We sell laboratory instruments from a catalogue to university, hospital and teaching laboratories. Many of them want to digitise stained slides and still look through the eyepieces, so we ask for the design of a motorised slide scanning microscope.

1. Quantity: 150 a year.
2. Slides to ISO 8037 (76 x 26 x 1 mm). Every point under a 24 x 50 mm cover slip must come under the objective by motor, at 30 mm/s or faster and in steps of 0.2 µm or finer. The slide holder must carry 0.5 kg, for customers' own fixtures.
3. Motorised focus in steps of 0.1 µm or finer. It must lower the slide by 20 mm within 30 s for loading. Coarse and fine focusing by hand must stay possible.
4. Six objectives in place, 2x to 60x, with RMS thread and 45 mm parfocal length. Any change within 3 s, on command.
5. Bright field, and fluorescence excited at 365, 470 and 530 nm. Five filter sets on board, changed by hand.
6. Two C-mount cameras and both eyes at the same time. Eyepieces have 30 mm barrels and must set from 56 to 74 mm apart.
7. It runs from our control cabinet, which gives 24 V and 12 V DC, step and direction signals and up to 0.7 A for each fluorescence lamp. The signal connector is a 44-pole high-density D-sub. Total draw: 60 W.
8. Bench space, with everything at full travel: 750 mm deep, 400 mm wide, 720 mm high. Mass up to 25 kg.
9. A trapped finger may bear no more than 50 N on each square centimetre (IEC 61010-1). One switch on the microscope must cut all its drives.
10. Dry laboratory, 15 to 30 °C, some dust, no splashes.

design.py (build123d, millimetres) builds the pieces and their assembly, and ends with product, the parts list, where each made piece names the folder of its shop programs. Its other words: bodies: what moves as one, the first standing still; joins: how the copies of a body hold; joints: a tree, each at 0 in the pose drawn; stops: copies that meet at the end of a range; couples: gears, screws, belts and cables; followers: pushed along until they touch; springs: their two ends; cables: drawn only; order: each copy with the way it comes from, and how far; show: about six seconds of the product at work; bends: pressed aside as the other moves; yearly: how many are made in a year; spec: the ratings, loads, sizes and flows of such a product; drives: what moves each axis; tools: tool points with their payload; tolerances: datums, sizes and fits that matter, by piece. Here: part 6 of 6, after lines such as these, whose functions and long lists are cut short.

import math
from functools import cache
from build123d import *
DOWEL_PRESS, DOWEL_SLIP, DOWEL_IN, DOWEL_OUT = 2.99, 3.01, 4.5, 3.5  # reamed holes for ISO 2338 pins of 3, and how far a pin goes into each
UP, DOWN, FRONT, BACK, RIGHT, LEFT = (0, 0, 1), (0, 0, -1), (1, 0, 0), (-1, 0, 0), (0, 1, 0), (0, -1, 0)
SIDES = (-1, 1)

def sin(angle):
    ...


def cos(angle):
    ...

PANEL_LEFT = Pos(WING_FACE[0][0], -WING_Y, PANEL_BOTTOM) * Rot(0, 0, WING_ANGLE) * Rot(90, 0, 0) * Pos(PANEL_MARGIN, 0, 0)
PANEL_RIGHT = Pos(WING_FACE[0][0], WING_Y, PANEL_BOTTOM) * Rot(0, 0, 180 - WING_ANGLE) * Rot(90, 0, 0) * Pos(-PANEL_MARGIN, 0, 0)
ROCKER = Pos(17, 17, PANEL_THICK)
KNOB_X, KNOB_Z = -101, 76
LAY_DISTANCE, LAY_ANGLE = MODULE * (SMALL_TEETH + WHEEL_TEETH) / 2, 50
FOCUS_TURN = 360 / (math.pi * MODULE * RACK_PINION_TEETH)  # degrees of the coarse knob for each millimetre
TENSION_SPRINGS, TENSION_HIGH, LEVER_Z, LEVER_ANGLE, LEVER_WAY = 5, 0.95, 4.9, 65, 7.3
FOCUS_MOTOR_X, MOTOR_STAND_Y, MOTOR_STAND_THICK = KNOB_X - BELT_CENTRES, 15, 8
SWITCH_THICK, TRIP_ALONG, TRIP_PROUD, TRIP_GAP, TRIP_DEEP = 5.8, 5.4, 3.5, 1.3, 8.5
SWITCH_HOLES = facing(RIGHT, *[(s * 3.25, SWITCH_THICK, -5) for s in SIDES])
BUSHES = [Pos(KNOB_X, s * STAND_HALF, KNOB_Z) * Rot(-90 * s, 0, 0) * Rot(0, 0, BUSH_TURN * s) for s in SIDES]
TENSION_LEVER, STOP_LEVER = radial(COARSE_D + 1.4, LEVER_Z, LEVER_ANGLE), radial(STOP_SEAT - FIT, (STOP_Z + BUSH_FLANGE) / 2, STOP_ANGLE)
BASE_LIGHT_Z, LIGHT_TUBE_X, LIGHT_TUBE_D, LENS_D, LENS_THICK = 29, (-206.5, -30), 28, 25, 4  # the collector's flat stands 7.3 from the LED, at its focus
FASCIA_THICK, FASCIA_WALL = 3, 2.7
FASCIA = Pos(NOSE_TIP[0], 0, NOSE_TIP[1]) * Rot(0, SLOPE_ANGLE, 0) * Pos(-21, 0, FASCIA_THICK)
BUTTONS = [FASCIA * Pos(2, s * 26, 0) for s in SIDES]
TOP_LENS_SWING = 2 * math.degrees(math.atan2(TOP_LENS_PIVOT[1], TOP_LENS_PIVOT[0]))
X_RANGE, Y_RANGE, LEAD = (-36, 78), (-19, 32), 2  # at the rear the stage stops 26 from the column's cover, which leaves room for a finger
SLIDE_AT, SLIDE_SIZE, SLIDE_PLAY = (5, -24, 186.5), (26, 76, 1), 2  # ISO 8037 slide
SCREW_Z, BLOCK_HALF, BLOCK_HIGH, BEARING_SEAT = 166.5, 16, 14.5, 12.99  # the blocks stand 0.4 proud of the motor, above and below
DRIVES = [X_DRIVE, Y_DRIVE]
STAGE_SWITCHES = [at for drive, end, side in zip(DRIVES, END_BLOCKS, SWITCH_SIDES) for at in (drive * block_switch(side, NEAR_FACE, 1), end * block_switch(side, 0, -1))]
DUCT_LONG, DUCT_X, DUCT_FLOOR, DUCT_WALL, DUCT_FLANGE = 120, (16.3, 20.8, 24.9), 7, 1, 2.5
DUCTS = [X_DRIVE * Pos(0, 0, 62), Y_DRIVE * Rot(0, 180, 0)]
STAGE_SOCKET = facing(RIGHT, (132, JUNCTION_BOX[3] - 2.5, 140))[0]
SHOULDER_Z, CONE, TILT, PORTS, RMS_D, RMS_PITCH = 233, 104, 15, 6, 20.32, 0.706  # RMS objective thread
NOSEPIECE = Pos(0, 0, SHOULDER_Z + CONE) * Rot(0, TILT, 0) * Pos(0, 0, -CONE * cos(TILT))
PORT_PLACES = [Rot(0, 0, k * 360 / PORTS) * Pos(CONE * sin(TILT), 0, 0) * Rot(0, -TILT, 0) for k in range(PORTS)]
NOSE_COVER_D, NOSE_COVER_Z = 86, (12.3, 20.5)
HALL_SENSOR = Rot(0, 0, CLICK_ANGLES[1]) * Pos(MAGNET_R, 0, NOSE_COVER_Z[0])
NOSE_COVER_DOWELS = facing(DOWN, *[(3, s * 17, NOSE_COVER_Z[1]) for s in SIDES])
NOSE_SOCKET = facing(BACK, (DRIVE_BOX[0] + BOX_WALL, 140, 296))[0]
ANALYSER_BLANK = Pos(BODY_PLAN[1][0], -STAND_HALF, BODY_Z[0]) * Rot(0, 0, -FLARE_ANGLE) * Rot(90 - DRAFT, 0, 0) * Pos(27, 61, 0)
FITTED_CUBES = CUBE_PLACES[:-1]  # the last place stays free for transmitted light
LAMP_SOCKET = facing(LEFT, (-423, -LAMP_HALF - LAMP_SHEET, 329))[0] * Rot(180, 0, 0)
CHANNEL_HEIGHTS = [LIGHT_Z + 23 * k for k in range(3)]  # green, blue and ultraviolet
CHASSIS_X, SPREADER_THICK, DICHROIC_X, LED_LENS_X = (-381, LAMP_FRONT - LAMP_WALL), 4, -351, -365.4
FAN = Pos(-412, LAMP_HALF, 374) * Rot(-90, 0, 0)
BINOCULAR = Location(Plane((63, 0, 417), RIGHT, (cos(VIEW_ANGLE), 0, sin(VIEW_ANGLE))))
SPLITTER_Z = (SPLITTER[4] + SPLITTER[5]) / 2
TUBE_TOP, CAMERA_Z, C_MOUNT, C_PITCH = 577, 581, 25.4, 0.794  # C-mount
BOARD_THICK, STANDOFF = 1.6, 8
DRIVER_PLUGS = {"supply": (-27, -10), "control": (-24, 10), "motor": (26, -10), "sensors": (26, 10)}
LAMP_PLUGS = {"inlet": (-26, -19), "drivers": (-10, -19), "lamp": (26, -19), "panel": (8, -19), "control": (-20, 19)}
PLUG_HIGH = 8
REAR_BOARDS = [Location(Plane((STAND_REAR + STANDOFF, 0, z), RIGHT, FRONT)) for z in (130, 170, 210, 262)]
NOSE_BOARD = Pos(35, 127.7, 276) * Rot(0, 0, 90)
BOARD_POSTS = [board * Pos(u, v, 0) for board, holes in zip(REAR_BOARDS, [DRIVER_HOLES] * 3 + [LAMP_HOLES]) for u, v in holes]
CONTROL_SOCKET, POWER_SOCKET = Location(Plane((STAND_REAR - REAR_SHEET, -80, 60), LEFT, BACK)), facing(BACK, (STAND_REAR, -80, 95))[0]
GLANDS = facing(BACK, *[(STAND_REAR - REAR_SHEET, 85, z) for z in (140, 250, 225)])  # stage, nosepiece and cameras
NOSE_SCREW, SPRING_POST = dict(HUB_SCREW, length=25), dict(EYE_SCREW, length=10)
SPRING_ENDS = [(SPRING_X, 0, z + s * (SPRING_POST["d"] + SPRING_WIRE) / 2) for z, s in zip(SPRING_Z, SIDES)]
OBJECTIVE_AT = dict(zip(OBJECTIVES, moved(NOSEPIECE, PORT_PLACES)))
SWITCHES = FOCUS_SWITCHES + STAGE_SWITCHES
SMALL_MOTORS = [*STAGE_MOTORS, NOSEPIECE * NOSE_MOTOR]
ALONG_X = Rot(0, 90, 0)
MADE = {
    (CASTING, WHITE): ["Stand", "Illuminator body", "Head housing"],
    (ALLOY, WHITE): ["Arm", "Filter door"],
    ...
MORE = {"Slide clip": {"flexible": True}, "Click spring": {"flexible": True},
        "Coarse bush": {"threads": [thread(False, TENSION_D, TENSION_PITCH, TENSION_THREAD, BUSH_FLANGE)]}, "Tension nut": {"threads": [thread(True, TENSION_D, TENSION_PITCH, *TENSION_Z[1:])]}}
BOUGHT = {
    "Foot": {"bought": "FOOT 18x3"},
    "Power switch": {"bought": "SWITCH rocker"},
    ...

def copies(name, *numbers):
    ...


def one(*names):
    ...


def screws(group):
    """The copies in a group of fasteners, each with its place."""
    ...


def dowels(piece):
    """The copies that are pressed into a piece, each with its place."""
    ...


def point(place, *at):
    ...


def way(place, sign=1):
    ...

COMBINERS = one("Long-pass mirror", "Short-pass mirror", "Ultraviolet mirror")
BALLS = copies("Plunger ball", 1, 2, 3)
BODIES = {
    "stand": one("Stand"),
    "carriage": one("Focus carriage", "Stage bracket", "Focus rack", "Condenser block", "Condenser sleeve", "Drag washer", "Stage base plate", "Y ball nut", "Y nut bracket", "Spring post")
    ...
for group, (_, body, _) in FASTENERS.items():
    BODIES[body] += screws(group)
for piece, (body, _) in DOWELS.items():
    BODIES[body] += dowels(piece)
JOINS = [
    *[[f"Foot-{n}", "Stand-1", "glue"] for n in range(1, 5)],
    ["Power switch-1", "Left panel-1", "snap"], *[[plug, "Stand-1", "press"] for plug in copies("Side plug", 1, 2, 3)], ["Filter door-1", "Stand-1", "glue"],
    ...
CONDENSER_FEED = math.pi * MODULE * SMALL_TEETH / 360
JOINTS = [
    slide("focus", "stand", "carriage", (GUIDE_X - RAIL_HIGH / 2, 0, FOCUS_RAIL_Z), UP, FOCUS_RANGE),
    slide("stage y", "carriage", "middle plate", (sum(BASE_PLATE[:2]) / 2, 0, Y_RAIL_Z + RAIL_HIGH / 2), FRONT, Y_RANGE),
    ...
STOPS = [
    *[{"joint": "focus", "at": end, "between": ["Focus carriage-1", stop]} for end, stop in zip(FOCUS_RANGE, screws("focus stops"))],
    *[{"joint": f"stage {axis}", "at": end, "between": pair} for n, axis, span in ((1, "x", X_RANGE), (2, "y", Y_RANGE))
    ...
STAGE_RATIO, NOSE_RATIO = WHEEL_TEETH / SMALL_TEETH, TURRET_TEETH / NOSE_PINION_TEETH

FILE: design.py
COUPLES = [
    {"follows": "coarse knob", "drive": "focus", "ratio": FOCUS_TURN, "between": ["Coarse shaft-1", "Focus rack-1"]},
    *[{"follows": follows, "drive": drive, "ratio": -STAGE_RATIO, "between": [pinion, gear]} for follows, drive, pinion, gear in (
        ("second lay", "coarse knob", "Train pinion-3", "Final wheel-1"), ("idler", "second lay", "Train pinion-2", "Train wheel-3"),
        ("first lay", "idler", "Train pinion-1", "Train wheel-2"), ("fine knob", "first lay", "Fine pinion-1", "Train wheel-1"))],
    {"follows": "focus rotor", "drive": "fine knob", "between": ["Motor pulley-1", "Fine pulley-1"], "belt": "Focus belt-1"},
    *[{"follows": f"{axis} screw", "drive": f"stage {axis}", "ratio": -360 / LEAD, "between": one(f"{axis.upper()} ball screw", f"{axis.upper()} ball nut"), "unit": True} for axis in "xy"],
    {"follows": "nosepiece rotor", "drive": "nosepiece", "ratio": NOSE_RATIO, "between": ["Nosepiece pinion-1", "Nosepiece turret-1"]},
    {"follows": "condenser", "drive": "condenser knob", "ratio": CONDENSER_FEED, "between": ["Condenser rack-1", "Condenser pinion-1"]}]


TOLERANCES = {  # the cover's reamed hole centres the turret, and two dowels set the cover on the wedge
    "Nosepiece cover": {"features": [{"at": point(Pos(0, 0, NOSE_COVER_Z[0] + 2)), "d": NOSE_SCREW["d"], "size": "H7", "position": 0.02},
                                     *[{"at": point(place, 0, 0, 2), "d": DOWEL_SLIP, "position": 0.02} for place in NOSE_COVER_DOWELS]]},
    "Nosepiece wedge": {"features": [{"at": point(NOSEPIECE * place, 0, 0, -2), "d": DOWEL_PRESS, "position": 0.02} for place in NOSE_COVER_DOWELS]},
    # each port is held to the bearings' bore; what is left of the offsets between objectives is measured, and stored in the controller
    "Nosepiece turret": {"features": [{"at": point(place, 0, 0, 2), "d": RMS_D, "position": 0.04} for place in PORT_PLACES]},
    # both bearing seats of a ball screw stand at one height under the middle plate
    **{name: {"datums": [[BLOCK_HALF / 2, BLOCK_HIGH, z]], "features": [{"at": [0, 0, z], "d": BEARING_SEAT, "position": 0.02}]} for name, z in (("Motor mount", -4), ("End block", 2))}}


def put(names, toward=None, travel=60, **more):
    return {"put": [names] if isinstance(names, str) else list(names), **({"from": list(toward), "travel": travel} if toward else {}), **more}


def moves(names, *path):
    return put(names, path=[list(move) for move in path])


def group_of(name, *steps):
    return {"group": name, "steps": list(steps)}


def fasten(*groups, travel=45):
    """A step for the screws that come from each direction."""
    sides = {}
    for name in groups:
        for copy, place in screws(name).items():
            sides.setdefault(tuple(way(place)), []).append(copy)
    return [put(names, side, travel) for side, names in sides.items()]


def pinned(piece, *steps):
    """A piece that gets its dowels, and what else is named, on the bench."""
    return group_of(piece.lower(), put(f"{piece}-1"), *[put(copy, way(place), 10) for copy, place in dowels(f"{piece}-1").items()], *steps)


def rails(name):
    return unit((f"{name} guide fixed rail", f"{name} guide moving rail"), 1, 2)


def rings(name, n):
    return [f"{name} bearing outer ring-{n}", f"{name} bearing inner ring-{n}"]


def unit(names, *numbers):
    return [f"{name}-{n}" for n in numbers for name in names]


def screw_drive(n, axis):
    """One stage drive, built on its ball screw."""
    out, back, low = way(DRIVES[n - 1]), way(DRIVES[n - 1], -1), axis.lower()
    return group_of(
        f"{low} drive", put(one(f"{axis} ball screw", f"{axis} ball nut")),
        group_of(f"{low} mount", put(f"Motor mount-{n}"), put(rings("Screw", 3 * n - 2), out, 20), put(f"Bearing spacer-{n}", back, 40), put(rings("Screw", 3 * n - 1), back, 40),
                 put(dowels(f"Motor mount-{n}"), UP, 10)), put(f"@{low} mount", back, 40),
        put(f"Bearing shim-{n}", back, 40), put(f"Bearing nut-{n}", back, 40), put(f"Coupling-{n}", back, 30),
        put(unit(("Stepper motor", "Stepper rotor"), n), back, 30), *fasten(f"{low} motor", travel=42),
        group_of(f"{low} bracket", put(f"{axis} nut bracket-1"), *fasten(f"{low} trips", travel=15)), put(f"@{low} bracket", out, 140), *[moves(copy, way(place, 15), (0, 0, 40)) for copy, place in screws(f"{low} nut").items()],  # down between mount and nut, and then in
        group_of(f"{low} end", put(f"End block-{n}"), put(rings("Screw", 3 * n), back, 20)), put(f"@{low} end", out, 20),
        put(unit(("Limit switch", "Limit switch lever"), 2 * n + 1, 2 * n + 2), way(STAGE_SWITCHES[2 * n - 2] * SWITCH_HOLES[0]), 20), *fasten(f"{low} switches"))


OUT_LEFT, OUT_RIGHT, EYE_WAY, NOSE_UP, NOSE_DOWN = way(PANEL_LEFT), way(PANEL_RIGHT), way(BINOCULAR), way(NOSEPIECE), way(NOSEPIECE, -1)
EYE_BACK = way(BINOCULAR, -1)
FROM_LAY = (-4 * cos(LAY_ANGLE), 0, 4 * sin(LAY_ANGLE))
ORDER = [
    put("Stand-1"), *[put(copy, way(place), 110) for copy, place in dowels("Stand-1").items()], put(copies("Foot", 1, 2, 3, 4), DOWN, 10),
    *[step for name, n, out in (("Left", 5, OUT_LEFT), ("Right", 7, OUT_RIGHT)) for step in (
        group_of(f"{name.lower()} panel", put(f"{name} panel-1"), put(copies("Threaded insert", n, n + 1), [-v for v in out], 10)), put(f"@{name.lower()} panel", out))],
    *fasten("side panels", travel=20),
    put("Power switch-1", OUT_LEFT), put(copies("Side plug", 1, 2, 3) + one("Filter door"), LEFT),
    # focus slide, preloaded on the bench
    group_of("focus guide base", put("Focus guide base-1"), put(rails("Focus"), BACK), *fasten("focus rails"),
             pinned("Focus carriage", *fasten("focus trips", travel=15)), put("@focus carriage", BACK), *fasten("carriage", "focus preload", "focus stops"),
             put(unit(("Limit switch", "Limit switch lever"), 1, 2), BACK), *fasten("focus switches")),
    put("@focus guide base", BACK, 130), *fasten("guide base", travel=120), put("Spring hanger-1", BACK, 110), *fasten("spring hanger"),
    put("Bay cover-1", FRONT, 30), *fasten("bay cover"),
    # floor, focus motor and base light
    put("Bottom plate-1", DOWN, 20), *fasten("bottom plate"),
    group_of("focus motor", put(one("Focus motor", "Focus motor rotor")), put("Motor pulley-1", RIGHT), *fasten("motor pulley"), put("Motor stand-1", RIGHT), *fasten("focus motor")),
    moves("@focus motor", (0, 0, 7), (-100, 0, 0)), *fasten("motor stand"),
    group_of("light tube", put("Light tube-1"), group_of("collector", put("Tube saddle-1"), put("Base collector-1", FRONT, 20)), put("@collector", BACK, 20), put("Tube saddle-2", FRONT, 20)),
    moves("@light tube", (0, -3, 0), (0, 0, 7), (-240, 0, 0)),
    group_of("mirror", put("Mirror stand-1"), put("Base mirror-1", UP, 30)), put("@mirror", UP, 90),
    group_of("base lamp", put("LED sink-1"), put("White LED-1", FRONT, 20)), moves("@base lamp", (0, 0, 7), (-40, 0, 0)), *fasten("base light"),
    # clutch and gear train, each built on the bench
    group_of("clutch", put("Coarse shaft-1"), put("Clutch lining-1", LEFT, 75), put("Final wheel-1", LEFT, 75), put(one("Clutch thrust bearing", "Clutch thrust washer"), LEFT, 75)),
    moves("@clutch", (0, 46, 0), (0, 0, 40)),
    group_of("coarse bush", put("Coarse bush-1"), put("Tension nut-1", LEFT, 20), put("Tension lever-1", way(BUSHES[0] * TENSION_LEVER), 30)), put("@coarse bush", LEFT), *fasten("coarse bush"),
    group_of("stop ring", put("Stop ring-1"), put("Focus stop pin-1", LEFT, 20), *fasten("stop lever")), put("@stop ring", LEFT, 40),
    *[put(copy, LEFT, 30) for copy in copies("Tension spring", *range(1, TENSION_SPRINGS + 1))], put(one("Knob thrust bearing", "Knob thrust washer"), LEFT, 30),
    put("Coarse knob-1", LEFT), put("Clutch nut-1", LEFT, 20),
    group_of("gear train", put("Gear cradle-1"),
             *[group_of(name, put(f"Train pinion-{n}"), put(f"Train wheel-{n}", RIGHT, 20)) for n, name in enumerate(("first lay", "idler", "second lay"), 1)],
             put("@second lay", UP), put("@first lay", UP), moves("@idler", FROM_LAY, (0, 0, 40))),
    moves("@gear train", (0, 6, 0), (28, 0, 0), (0, 0, 100)), *fasten("gear cradle"), put("Lay shaft-1", RIGHT, 100),
    group_of("fine pinion", put("Fine pinion-1"), put("Fine pulley-1", RIGHT, 20)), moves("@fine pinion", FROM_LAY, (0, 0, 40)),
    put("Focus belt-1", in_place="wound"),  # the belt is endless, and is looped over both pulleys before the shaft goes in
    put("Fine shaft-1", RIGHT, 150), *fasten("fine pulley"),
    put("Fine bush-1", RIGHT), *fasten("fine bush"),
    put("Fine dial-1", LEFT), put("Fine knob-1", RIGHT), *fasten("coarse knob", "fine knobs"),
    # deck and controls
    group_of("deck", put("Deck-1"), put("Diffuser-1", UP), put("Iris ring-1", UP), group_of("field lens", put("Field lens housing-1"), put("Field lens-1", UP), put(one("Field iris", "Field iris lever"), DOWN)), put("@field lens", UP), *fasten("field lens"),
             group_of("fascia", put("Fascia-1"), group_of("encoder", put(one("Dimmer encoder", "Dimmer encoder shaft"))), put("@encoder", way(FASCIA, -1), 15), put("Encoder nut-1", way(FASCIA)),
                      put("Dimmer dial-1", way(FASCIA)), *fasten("dimmer dial"), put(copies("Push button", 1, 2), way(FASCIA)), put(copies("Panel nut", 5, 6), way(FASCIA, -1), 18)),
             put("@fascia", FRONT), put("Gear cover-1", BACK), *fasten("fascia", "gear cover")),
    moves("Focus rack-1", (-3, 0, 0), (0, 0, 40)), put("@deck", UP, 70), *fasten("deck"),
    # stage bracket with the condenser's slide
    group_of("holder", put("Condenser holder-1"), put(one("Centring plunger", "Centring plunger pin"), BACK), put("Condenser rack-1", BACK), *fasten("condenser rack"), put("Stop pin-1", BACK)),
    group_of("condenser slide", put("Condenser block-1"), put("@holder", UP), put("Condenser pinion-1", LEFT), put("Condenser sleeve-1", LEFT), *fasten("condenser sleeve"),
             put("Drag washer-1", LEFT), put("Condenser knob-1", LEFT), *fasten("condenser knob")),
    group_of("bracket", put("Stage bracket-1"), put("@condenser slide", DOWN), *fasten("condenser block")),
    put("@bracket", FRONT), *fasten("stage bracket", travel=120), *fasten("focus rack"), *fasten("rack backing", travel=120),
    put("Counter spring-1", BACK, 100), put(copies("Spring post", 1, 2), BACK, 100),
    moves(one("Condenser", "Condenser iris", "Condenser top lens"), (0.65, 0, 0), (0, 0, 60)), *fasten("condenser"),
    # stage
    put("Stage base plate-1", UP), *fasten("base plate"), put(rails("Y"), UP), *fasten("y rails"),
    group_of("middle plate", put("Stage middle plate-1"), put(copies("Lead duct", 1, 2), DOWN, 20), *fasten("lead ducts"),
             screw_drive(1, "X"), put("@x drive", DOWN), screw_drive(2, "Y"), put("@y drive", DOWN), *fasten("drive blocks"),
             group_of("junction box", put("Junction box-1"), put(copies("Threaded insert", 3, 4), UP, 10), moves("Stage socket-1", (0, -9, 0), (0, 0, 30)), put("Panel nut-2", RIGHT),
                      put("X drive cover-1", UP), *fasten("junction box")),
             put("@junction box", DOWN), put("Y drive cover-1", DOWN), *fasten("drive covers")),
    put("@middle plate", UP, 40), *fasten("middle plate", "y preload", "y nut bracket"), put(rails("X"), UP, 30), *fasten("x rails"),
    put("Stage top plate-1", UP, 20), *fasten("top plate", "x preload", "x nut bracket"), put("Slide insert-1", UP), *fasten("levelling", "slide insert"),
    put("Slide clip-1", UP), put("Clip washer-1", UP), *fasten("slide clip"), put("Specimen slide-1", UP),
    # arm with nosepiece and illuminator
    group_of(
        "arm", put("Arm-1"),
        group_of("relay", put("Relay stand-1"), put("Relay lens-2", FRONT)), put("@relay", UP), put("Field stop-1", UP), *fasten("relay stand", "field stop"),
        group_of(
            "nosepiece", put("Nosepiece cover-1"), put("Nosepiece home sensor-1", NOSE_UP),
            group_of("click", put("Click spring-1"), put("Click ball-1", NOSE_DOWN, 10)), put("@click", NOSE_DOWN), *fasten("click spring"),
            group_of("nosepiece motor", put(unit(("Stepper motor", "Stepper rotor"), 3)), put("Nosepiece pinion-1", NOSE_DOWN), *fasten("nosepiece pinion")),
            put("@nosepiece motor", NOSE_UP), *fasten("nosepiece motor"), pinned("Nosepiece wedge"), put("@nosepiece wedge", NOSE_UP), *fasten("nosepiece cover"),
            group_of("turret", put("Nosepiece turret-1"), put(rings("Hub", 1), NOSE_DOWN), put("Hub spacer-1", NOSE_UP), put(rings("Hub", 2), NOSE_UP), put("Home magnet-1", NOSE_UP), put("Click ring-1", NOSE_UP)),
            put("@turret", NOSE_DOWN), put("Hub washer-1", NOSE_DOWN), put("Turret screw-1", NOSE_DOWN),
            *[put(f"Objective {power}-1", way(place, -1)) for power, place in OBJECTIVE_AT.items()],
            pinned("Nosepiece plate"), put("@nosepiece plate", UP), *fasten("wedge"), put("Drive beam-1", FRONT), *fasten("drive beam", "beam top"),
            put("Drive box-1", RIGHT), *fasten("drive box", travel=110), moves("Nosepiece socket-1", (12.5, 0, 0), (0, 50, 0)), put("Panel nut-3", BACK),
            put("Driver board-4", RIGHT, 110), put("Drive box lid-1", RIGHT), *fasten("drive box lid")),
        put("@nosepiece", DOWN), *fasten("nosepiece plate"),
        group_of("turret base", put("Turret base-1"), put("Turret post-1", UP), *fasten("turret post")), put("@turret base", UP), *fasten("turret base"),
        group_of("filter wheel", put("Filter wheel-1"), put(rings("Hub", 3), DOWN), put("Hub spacer-2", UP), put(rings("Hub", 4), UP),
                 *[put(unit(("Filter cube", "Filter cube mirror"), n), way(cube * ALONG_X)) for n, cube in enumerate(FITTED_CUBES, 1)], *fasten("filter cubes")),
        put("@filter wheel", UP), put("Shoulder screw-1", UP), put("Illuminator body-1", UP, 90), *fasten("illuminator", "arm nose"),
        group_of("turret cover", put("Turret cover-1"), put(copies("Threaded insert", 1, 2), DOWN)), put("@turret cover", FRONT, 70), *fasten("turret cover"),
        *[step for n in (1, 2) for step in (group_of(f"slider {n}", put(f"Filter slider-{n}"), put(f"Slider grip-{n}", LEFT), put(f"Neutral filter-{n}", FRONT)), put(f"@slider {n}", LEFT, 140))], *fasten("rear slider", "front slider"),
        put(unit(("Ball plunger", "Plunger ball"), 1, 2, 3), UP), put("Slot blank-1", LEFT), put("Analyser blank-1", way(ANALYSER_BLANK))),
    put("@arm", UP, 90), *fasten("arm", travel=90), put(copies("Bolt cap", 1, 2, 3, 4), UP),
    # lamphouse
    group_of(
        "lamphouse", put("Lamphouse shell-1"),
        group_of("light engine", put("LED chassis-1"),
                 group_of("mirrors", put("Mirror holder-1"), put(COMBINERS, RIGHT)), put("@mirrors", RIGHT), *fasten("mirror holder"), put(copies("Collector lens", 1, 2, 3), BACK),
                 group_of("spreader", put("Heat spreader-1"), put(one("Green LED", "Blue LED", "Ultraviolet LED"), FRONT)), put("@spreader", BACK), *fasten("heat spreader"),
                 put("Lamp heat sink-1", BACK), *fasten("heat sink")),
        put("@light engine", RIGHT, 130), group_of("collar", put("Lamp collar-1"), put("Relay lens-1", FRONT)), put("@collar", FRONT), *fasten("lamp collar", travel=80),
        group_of("left lamp plate", put("Left lamp plate-1"), put("Lamp socket-1", LEFT), put("Panel nut-4", RIGHT)), put("@left lamp plate", LEFT),
        group_of("right lamp plate", put("Right lamp plate-1"), put("Fan-1", LEFT), *fasten("fan")), put("@right lamp plate", RIGHT), *fasten("lamp plates")),
    put("@lamphouse", BACK), *fasten("lamphouse"),
    # head and cameras
    put("Head seat-1", UP), *fasten("head seat"),
    group_of(
        "head", put("Head housing-1"),
        group_of("neck", put("Binocular neck-1"), put("Neck pin-1", EYE_WAY)), put("@neck", EYE_WAY), *fasten("binocular neck"),
        pinned("Left eye shell", put("Hinge sleeve-1", EYE_BACK), put("Path glass-1", EYE_BACK), put("Left eye prism-1", EYE_WAY, 100), put("Compensator-1", EYE_WAY)), put("@left eye shell", EYE_WAY),
        *[moves(copy, [9 * v for v in EYE_BACK], (0, 0, -70)) for copy in one("Neck shim", "Neck washer", "Neck nut")],
        group_of("head plate", put("Head plate-1"), put("Head dovetail-1", DOWN), put("Tube lens-1", UP), put("Prism seat-1", UP), *fasten("head ring"), put("Head prism-1", UP)),
        put("@head plate", DOWN, 70), *fasten("head plate"),
        pinned("Right eye shell", put("Knuckle bush-1", EYE_BACK), put("Right eye prism-1", EYE_WAY)), put("@right eye shell", EYE_WAY, 100),
        *[step for n, side in ((2, "right"), (1, "left")) for step in (
            group_of(f"{side} eye plate", put(f"{side.title()} eye plate-1"), put(f"Eyepiece tube-{n}", EYE_WAY)), put(f"@{side} eye plate", EYE_WAY), *fasten(f"{side} eye plate"))],
        *[put(copy, EYE_WAY) for copy in copies("Hinge spring", 1, 2, 3) + one("Hinge screw")]),
    put("@head", UP), *[moves(copy, way(place, 12), (0, 0, -1), way(place, 45)) for copy, place in screws("head").items()],
    put(copies("Eyepiece", 1, 2), EYE_WAY), *fasten("left eyepiece", "right eyepiece"),
    put("Port ring-1", UP),
    group_of("splitter", put("Splitter block-1"), put("Splitter cube-1", RIGHT), put("Splitter lid-1", RIGHT), *fasten("splitter lid")), put("@splitter", UP),
    put("Side tube-1", BACK), put("Camera tube-1", UP), put("Camera ring-1", UP), *fasten("adapter"), put("Focus camera-1", BACK), put(one("Camera base", "Camera top"), UP),
    # boards on the rear cover
    group_of(
        "rear cover", put("Rear cover-1"), put(copies("Standoff", *range(1, len(BOARD_POSTS) + 1)), FRONT), *fasten("standoffs"),
        put(copies("Driver board", 1, 2, 3) + one("Lamp board"), FRONT), *fasten("boards"), put("Control socket-1", BACK), *fasten("control socket"), put(copies("Socket nut", 1, 2), FRONT),
        put("Power socket-1", FRONT), put("Panel nut-1", BACK), put(copies("Cable gland", 1, 2, 3), BACK), put(copies("Gland nut", 1, 2, 3), FRONT)),
    put("@rear cover", BACK, 24), *fasten("rear cover"), put("Stage plug-1", RIGHT), put("Nosepiece plug-1", BACK)]


def lead(d, *stops, body="stand"):
    """A cable through points; a name among them changes the body that carries the rest."""
    carried = []
    for stop in stops:
        if isinstance(stop, str):
            body = stop
        else:
            carried.append((body, Vector(*stop)))
    points = [at for _, at in carried]
    legs = [(b - a).normalized() for a, b in zip(points, points[1:])]
    headings = [(a + b).normalized() for a, b in zip(legs[:1] + legs, legs + legs[-1:])]
    return {"d": d, "finish": "black rubber", "through": [[name, list(at), [round(v, 3) for v in heading]] for (name, at), heading in zip(carried, headings)]}


def cores(count, *points):
    """The cores of a lead, side by side."""
    return [lead(1.2, *[(x, y + (k - (count - 1) / 2) * 1.4, z) for x, y, z in points]) for k in range(count)]


def out_of(board, plugs, name, rise=10):
    """The first two points of a cable that leaves a board's plug."""
    return [point(board, *plugs[name], BOARD_THICK + PLUG_HIGH + z) for z in (0, rise)]


def driver(n, name):
    return out_of([*REAR_BOARDS[:3], NOSE_BOARD][n], DRIVER_PLUGS, name, 10 if n < 3 else 3)


def lamp_plug(name):
    return out_of(REAR_BOARDS[3], LAMP_PLUGS, name)


def switch_tail(n):
    return [point(SWITCHES[n], 0, SWITCH_THICK / 2, z) for z in (-6.5, -11)]


def through_duct(n, way):
    """A lead's way along its duct."""
    return [point(DUCTS[n], sum(DUCT_X[:2]) / 2, DUCT_FLOOR + DUCT_WALL + 1.1, way * z) for z in (-DUCT_LONG / 2 - 3, -DUCT_LONG / 2, DUCT_LONG / 2, DUCT_LONG / 2 + 3)]


def outlet(n):
    """A cable's way out through a gland; its sheath ends at the first point."""
    return [point(GLANDS[n], 0, 0, z) for z in (-16, -8, 24)]


def plug_tail(socket):
    return [point(socket, 0, 0, z) for z in (55, 32)]


ROCKER_TAGS = [[point(PANEL_LEFT * ROCKER, u, 0, z) for z in (-17.1, -23)] for u in (-3, 3)]
POWER_POLES = [point(POWER_SOCKET, 0, v, -12) for v in (2, -2)]  # plus and minus
INLET_POLES = [[(x, y + side * 1.25, z) for x, y, z in lamp_plug("inlet")] for side in SIDES]
CONTROL_PINS = [point(CONTROL_SOCKET, 0, 0, z) for z in (-9, -15)]
STAGE_PINS = [point(STAGE_SOCKET, 0, 0, -12), (125, -119, 143)]
STAGE_RISER = [*STAGE_PINS, (116, -121, 148), (113.5, -119, 158)]
NOSE_PINS = [point(NOSE_SOCKET, 0, 0, -12), (38, 136, 297)]
COWL_HOLE = [(27, 86, 285), (27, 72, 285)]
CAMERA_RUN = [(-25, 56, 480), (-30, 67, 430), (-40, 67, 385), (-70, 52, 335), (-210, 52, 325), (-255, 62, 316), (-292, 62, 272), (-292, 72, 236)]
LAMP_PINS = [point(LAMP_SOCKET, 0, 0, z) for z in (13, 30)]

# Electrics. The control box, with the controller and the supplies, stands apart and is left out, as are the cameras' data leads to the computer.
#   24 V 4 A: rear two-pole socket, power switch, fuse on the lamp board, and from there to the four driver boards. The switch cuts all drives. The socket's minus pole has its own lead to the lamp board.
#   5 V for logic and sensors: made on each board. Step, direction and enable of each driver, stall, wake and trip load of X and Y, and the sensors' lines: D-sub 44 at the rear, to each board's control plug.
#   Focus motor (1.2 A) and its two limit switches: driver board 1, leads inside the column. It is let go for focusing by hand, and homed again after.
#   X and Y motors (set to 0.58 A, so that they stall under 150 N) and their four limit switches: driver boards 2 and 3, stage cable, 14-pole plug and junction box.
#     Each driver senses its motor's load, and the controller sets it to trip at 30 N on the stage. Its stall output then switches its own bridge off, so that the screw
#     can be pushed back, and tells the controller, which stops the other axes. It stays off until the controller wakes it. A finger bears 50 N a square centimetre (IEC 61010-1).
#   Nosepiece motor (0.67 A) and home sensor (5 V, ground and signal): driver board 4 in the drive box, fed by the nosepiece cable with its 7-pole plug. It is let go at each stop, and the click seats the turret.
#   White LED (a regulated direct current up to 0.7 A), dimmer encoder and two buttons: lamp board, leads along the floor.
#   Both cameras, 12 V types: 12 V 1 A and the trigger, from the D-sub by a lead down the far side.
#   Three excitation LEDs (0.7 A each) and their fan (12 V): from the control box, to the lamphouse's own socket.
CABLES = [
    lead(2.5, POWER_POLES[0], (-227, -82, 98), (-225, -86, 120), *ROCKER_TAGS[0][::-1]),
    lead(2.5, *ROCKER_TAGS[1], (-222, -85, 170), (-208, -45, 225), *INLET_POLES[0][::-1]),
    lead(2.5, POWER_POLES[1], (-225, -75, 102), (-218, -60, 170), (-202, -26, 214), (-201, -23, 230), (-207, -23, 240), *INLET_POLES[1][::-1]),
    *[lead(2.5, *lamp_plug("drivers"), (-200 + 4 * n, -20, 225 - 6 * (2 - n)), *driver(n, "supply")[::-1]) for n in range(3)],
    *[lead(2.5, *CONTROL_PINS, (-223, -68, 75), (-212, -46, 105), *end[::-1]) for end in (*[driver(n, "control") for n in range(3)], lamp_plug("control"))],
    lead(3, *driver(0, "motor"), (-214, 12, 106), (-217, -4, 86), (FOCUS_MOTOR_X - 21, -12, KNOB_Z)),
    lead(2, *driver(0, "sensors"), (-195, -5, 125), (-175, -30, 105), (-160, -26, 78), *switch_tail(0)[::-1]),
    lead(2, *driver(0, "sensors"), (-185, 26, 190), (-158, 18, 238), *switch_tail(1)[::-1]),
    *[lead(2.5, *driver(n, name), (-212, 55, 150), outlet(0)[0]) for n in (1, 2) for name in ("motor", "sensors")],
    lead(6, *outlet(0), (-288, 118, 132), (-250, 160, 118), (-140, 150, 115), (-20, 135, 132), "middle plate", (92, 108, 143), (115, 55, 145), (120, -10, 145), *plug_tail(STAGE_SOCKET)),
    lead(2, *STAGE_PINS, (122, -122, SCREW_Z - BLOCK_HIGH), body="middle plate"),
    lead(2, *STAGE_RISER, (82, -118, SCREW_Z), body="middle plate"),
    lead(2, *STAGE_RISER, (112, -100, SCREW_Z), *switch_tail(2)[::-1], body="middle plate"),
    lead(2, *STAGE_RISER, (111, -100, 175), *through_duct(0, 1), (112, 82, 175), (112, 88, 170), *switch_tail(3)[::-1], body="middle plate"),
    lead(2, *STAGE_RISER, (110, -104, SCREW_Z), (95, -100, SCREW_Z), *switch_tail(4)[::-1], body="middle plate"),
    lead(2, *STAGE_RISER, (110, -104, 172), (98, -101.5, 175), *through_duct(1, -1), (-73, -101.4, 175), (-79, -101, 170), *switch_tail(5)[::-1], body="middle plate"),
    lead(2.5, *lamp_plug("drivers"), (-205, 25, 250), (-216, 70, 250), outlet(1)[0]),
    lead(2.5, *CONTROL_PINS, (-223, -68, 75), (-205, -20, 110), (-200, 35, 200), (-214, 70, 244), outlet(1)[0]),
    lead(6, *outlet(1), (-288, 118, 255), (-250, 155, 265), (-130, 146, 286), *plug_tail(NOSE_SOCKET)),
    *[lead(2, *NOSE_PINS, (37, 122, 297), *driver(3, name)[::-1]) for name in ("supply", "control")],
    lead(2, *driver(3, "motor"), (45, 130, 296), (36, 105, 294), *COWL_HOLE, (16, 60, 283), point(SMALL_MOTORS[2], 14, 0, -26)),
    *cores(3, *driver(3, "sensors"), (36, 152, 298), (43, 140, 300), (40, 122, 300), (30, 102, 294), *COWL_HOLE, (24, 45, 274), (10, 28, 270), (-8, 28, 270), *[point(NOSEPIECE * HALL_SENSOR, 0, 0, z) for z in (17, 12)]),
    *cores(2, *lamp_plug("lamp"), (-205, 22, 200), (-212, 8, 110), (-216.7, 7, 60), (-216.9, 7, BASE_LIGHT_Z + 4)),
    *[lead(2.5, *lamp_plug("panel"), (-203, -15, 200), (-212, -30, 100), (-205, -32, 40), (-180, -32, 25), (-60, -32, 25), (20, -25, 25), point(end, 0, 0, z - 10), point(end, 0, 0, z))
      for end, z in ((FASCIA, -FASCIA_WALL - 7), *[(button, -16) for button in BUTTONS])],
    *[lead(2, *LAMP_PINS, (-400, 30, 325), (-376, 48, 328), (-373, 46, z - 8), (CHASSIS_X[0] + 4, 32, z), (CHASSIS_X[0] + 4, 18, z), (CHASSIS_X[0] + 2, 8, z)) for z in CHANNEL_HEIGHTS],
    *[lead(1.2, *[point(LAMP_SOCKET, side * 3.5, 0, z) for z in (13, 30)], (-418 + side * 4, 40, 331), point(FAN, side * 4, 30, -8)) for side in SIDES],
    lead(3.8, *CAMERA_RUN, *outlet(2)[::-1], (-212, 66, 218), (-200, 35, 195), (-205, -20, 110), (-223, -68, 75), *CONTROL_PINS[::-1]),
    lead(3, (-95, 14.5, SPLITTER_Z), (-92, 26, SPLITTER_Z), (-55, 44, 505), CAMERA_RUN[0]),
    lead(3, (0, 44, CAMERA_Z + 16), (0, 56, CAMERA_Z + 10), (-10, 50, 550), CAMERA_RUN[0])]

product = {
    "name": "Motorised slide scanning microscope",
    "yearly": 150,
    "pieces": {**{name: {"folder": name.lower().replace(" ", "_"), "material": material, "finish": finish, **MORE.get(name, {})} for (material, finish), names in MADE.items() for name in names}, **BOUGHT},
    "bodies": BODIES,
    "joins": JOINS,
    "joints": JOINTS,
    "stops": STOPS,
    "couples": COUPLES,
    "followers": [{"joint": "click", "between": one("Click ball", "Click ring"), "toward": -1},
                  *[{"joint": f"detent {n}", "between": [BALLS[n - 1], track], "toward": -1} for n, track in enumerate(["Filter wheel-1", *copies("Filter slider", 1, 2)], 1)]],
    "springs": [{"copy": "Counter spring-1", "from": ["carriage", list(SPRING_ENDS[0])], "to": ["stand", list(SPRING_ENDS[1])]}],
    "bends": [[f"Limit switch lever-{n}", cam] for n, cam in enumerate([cam for axis in ("focus", "x", "y") for cam in screws(f"{axis} trips")], 1)],
    "drives": [
        {"joint": "focus", "by": one("Focus motor", "Focus motor rotor"), "rated": 100, "peak": 100, "speed": 1},  # the clutch limits it, with its lever tight
        *[{"joint": f"stage {axis}", "by": unit(("Stepper motor", "Stepper rotor"), n), "rated": 80, "peak": 150, "speed": 35} for n, axis in enumerate("xy", 1)],
        {"joint": "nosepiece", "by": unit(("Stepper motor", "Stepper rotor"), 3), "rated": 0.2, "peak": 0.28, "speed": 120}],
    "tools": [{"on": "Slide insert-1", "at": list(SLIDE_AT), "payload_kg": 0.5}],
    "tolerances": TOLERANCES,
    "cables": CABLES,
    "order": ORDER,
    "show": [
        {"move": {"focus": -12, "stage y": 30, "stage x": 30}, "seconds": 1},
        {"move": {"nosepiece": 120, "filter wheel": 60, "top lens": -TOP_LENS_SWING}, "seconds": 1},
        {"move": {"focus": 0, "stage y": -2, "stage x": -8}, "light": True, "seconds": 1},
        *[{"move": move, "seconds": 0.6} for move in ({"stage x": 56}, {"stage y": -9}, {"stage x": -8}, {"stage y": -16}, {"stage x": 56})],
        {"move": {"nosepiece": 0, "filter wheel": 0, "top lens": 0, "stage x": 0, "stage y": 0}, "seconds": 1}],
    "spec": {"grams": 21000, "volts": 24, "watts": 60}}
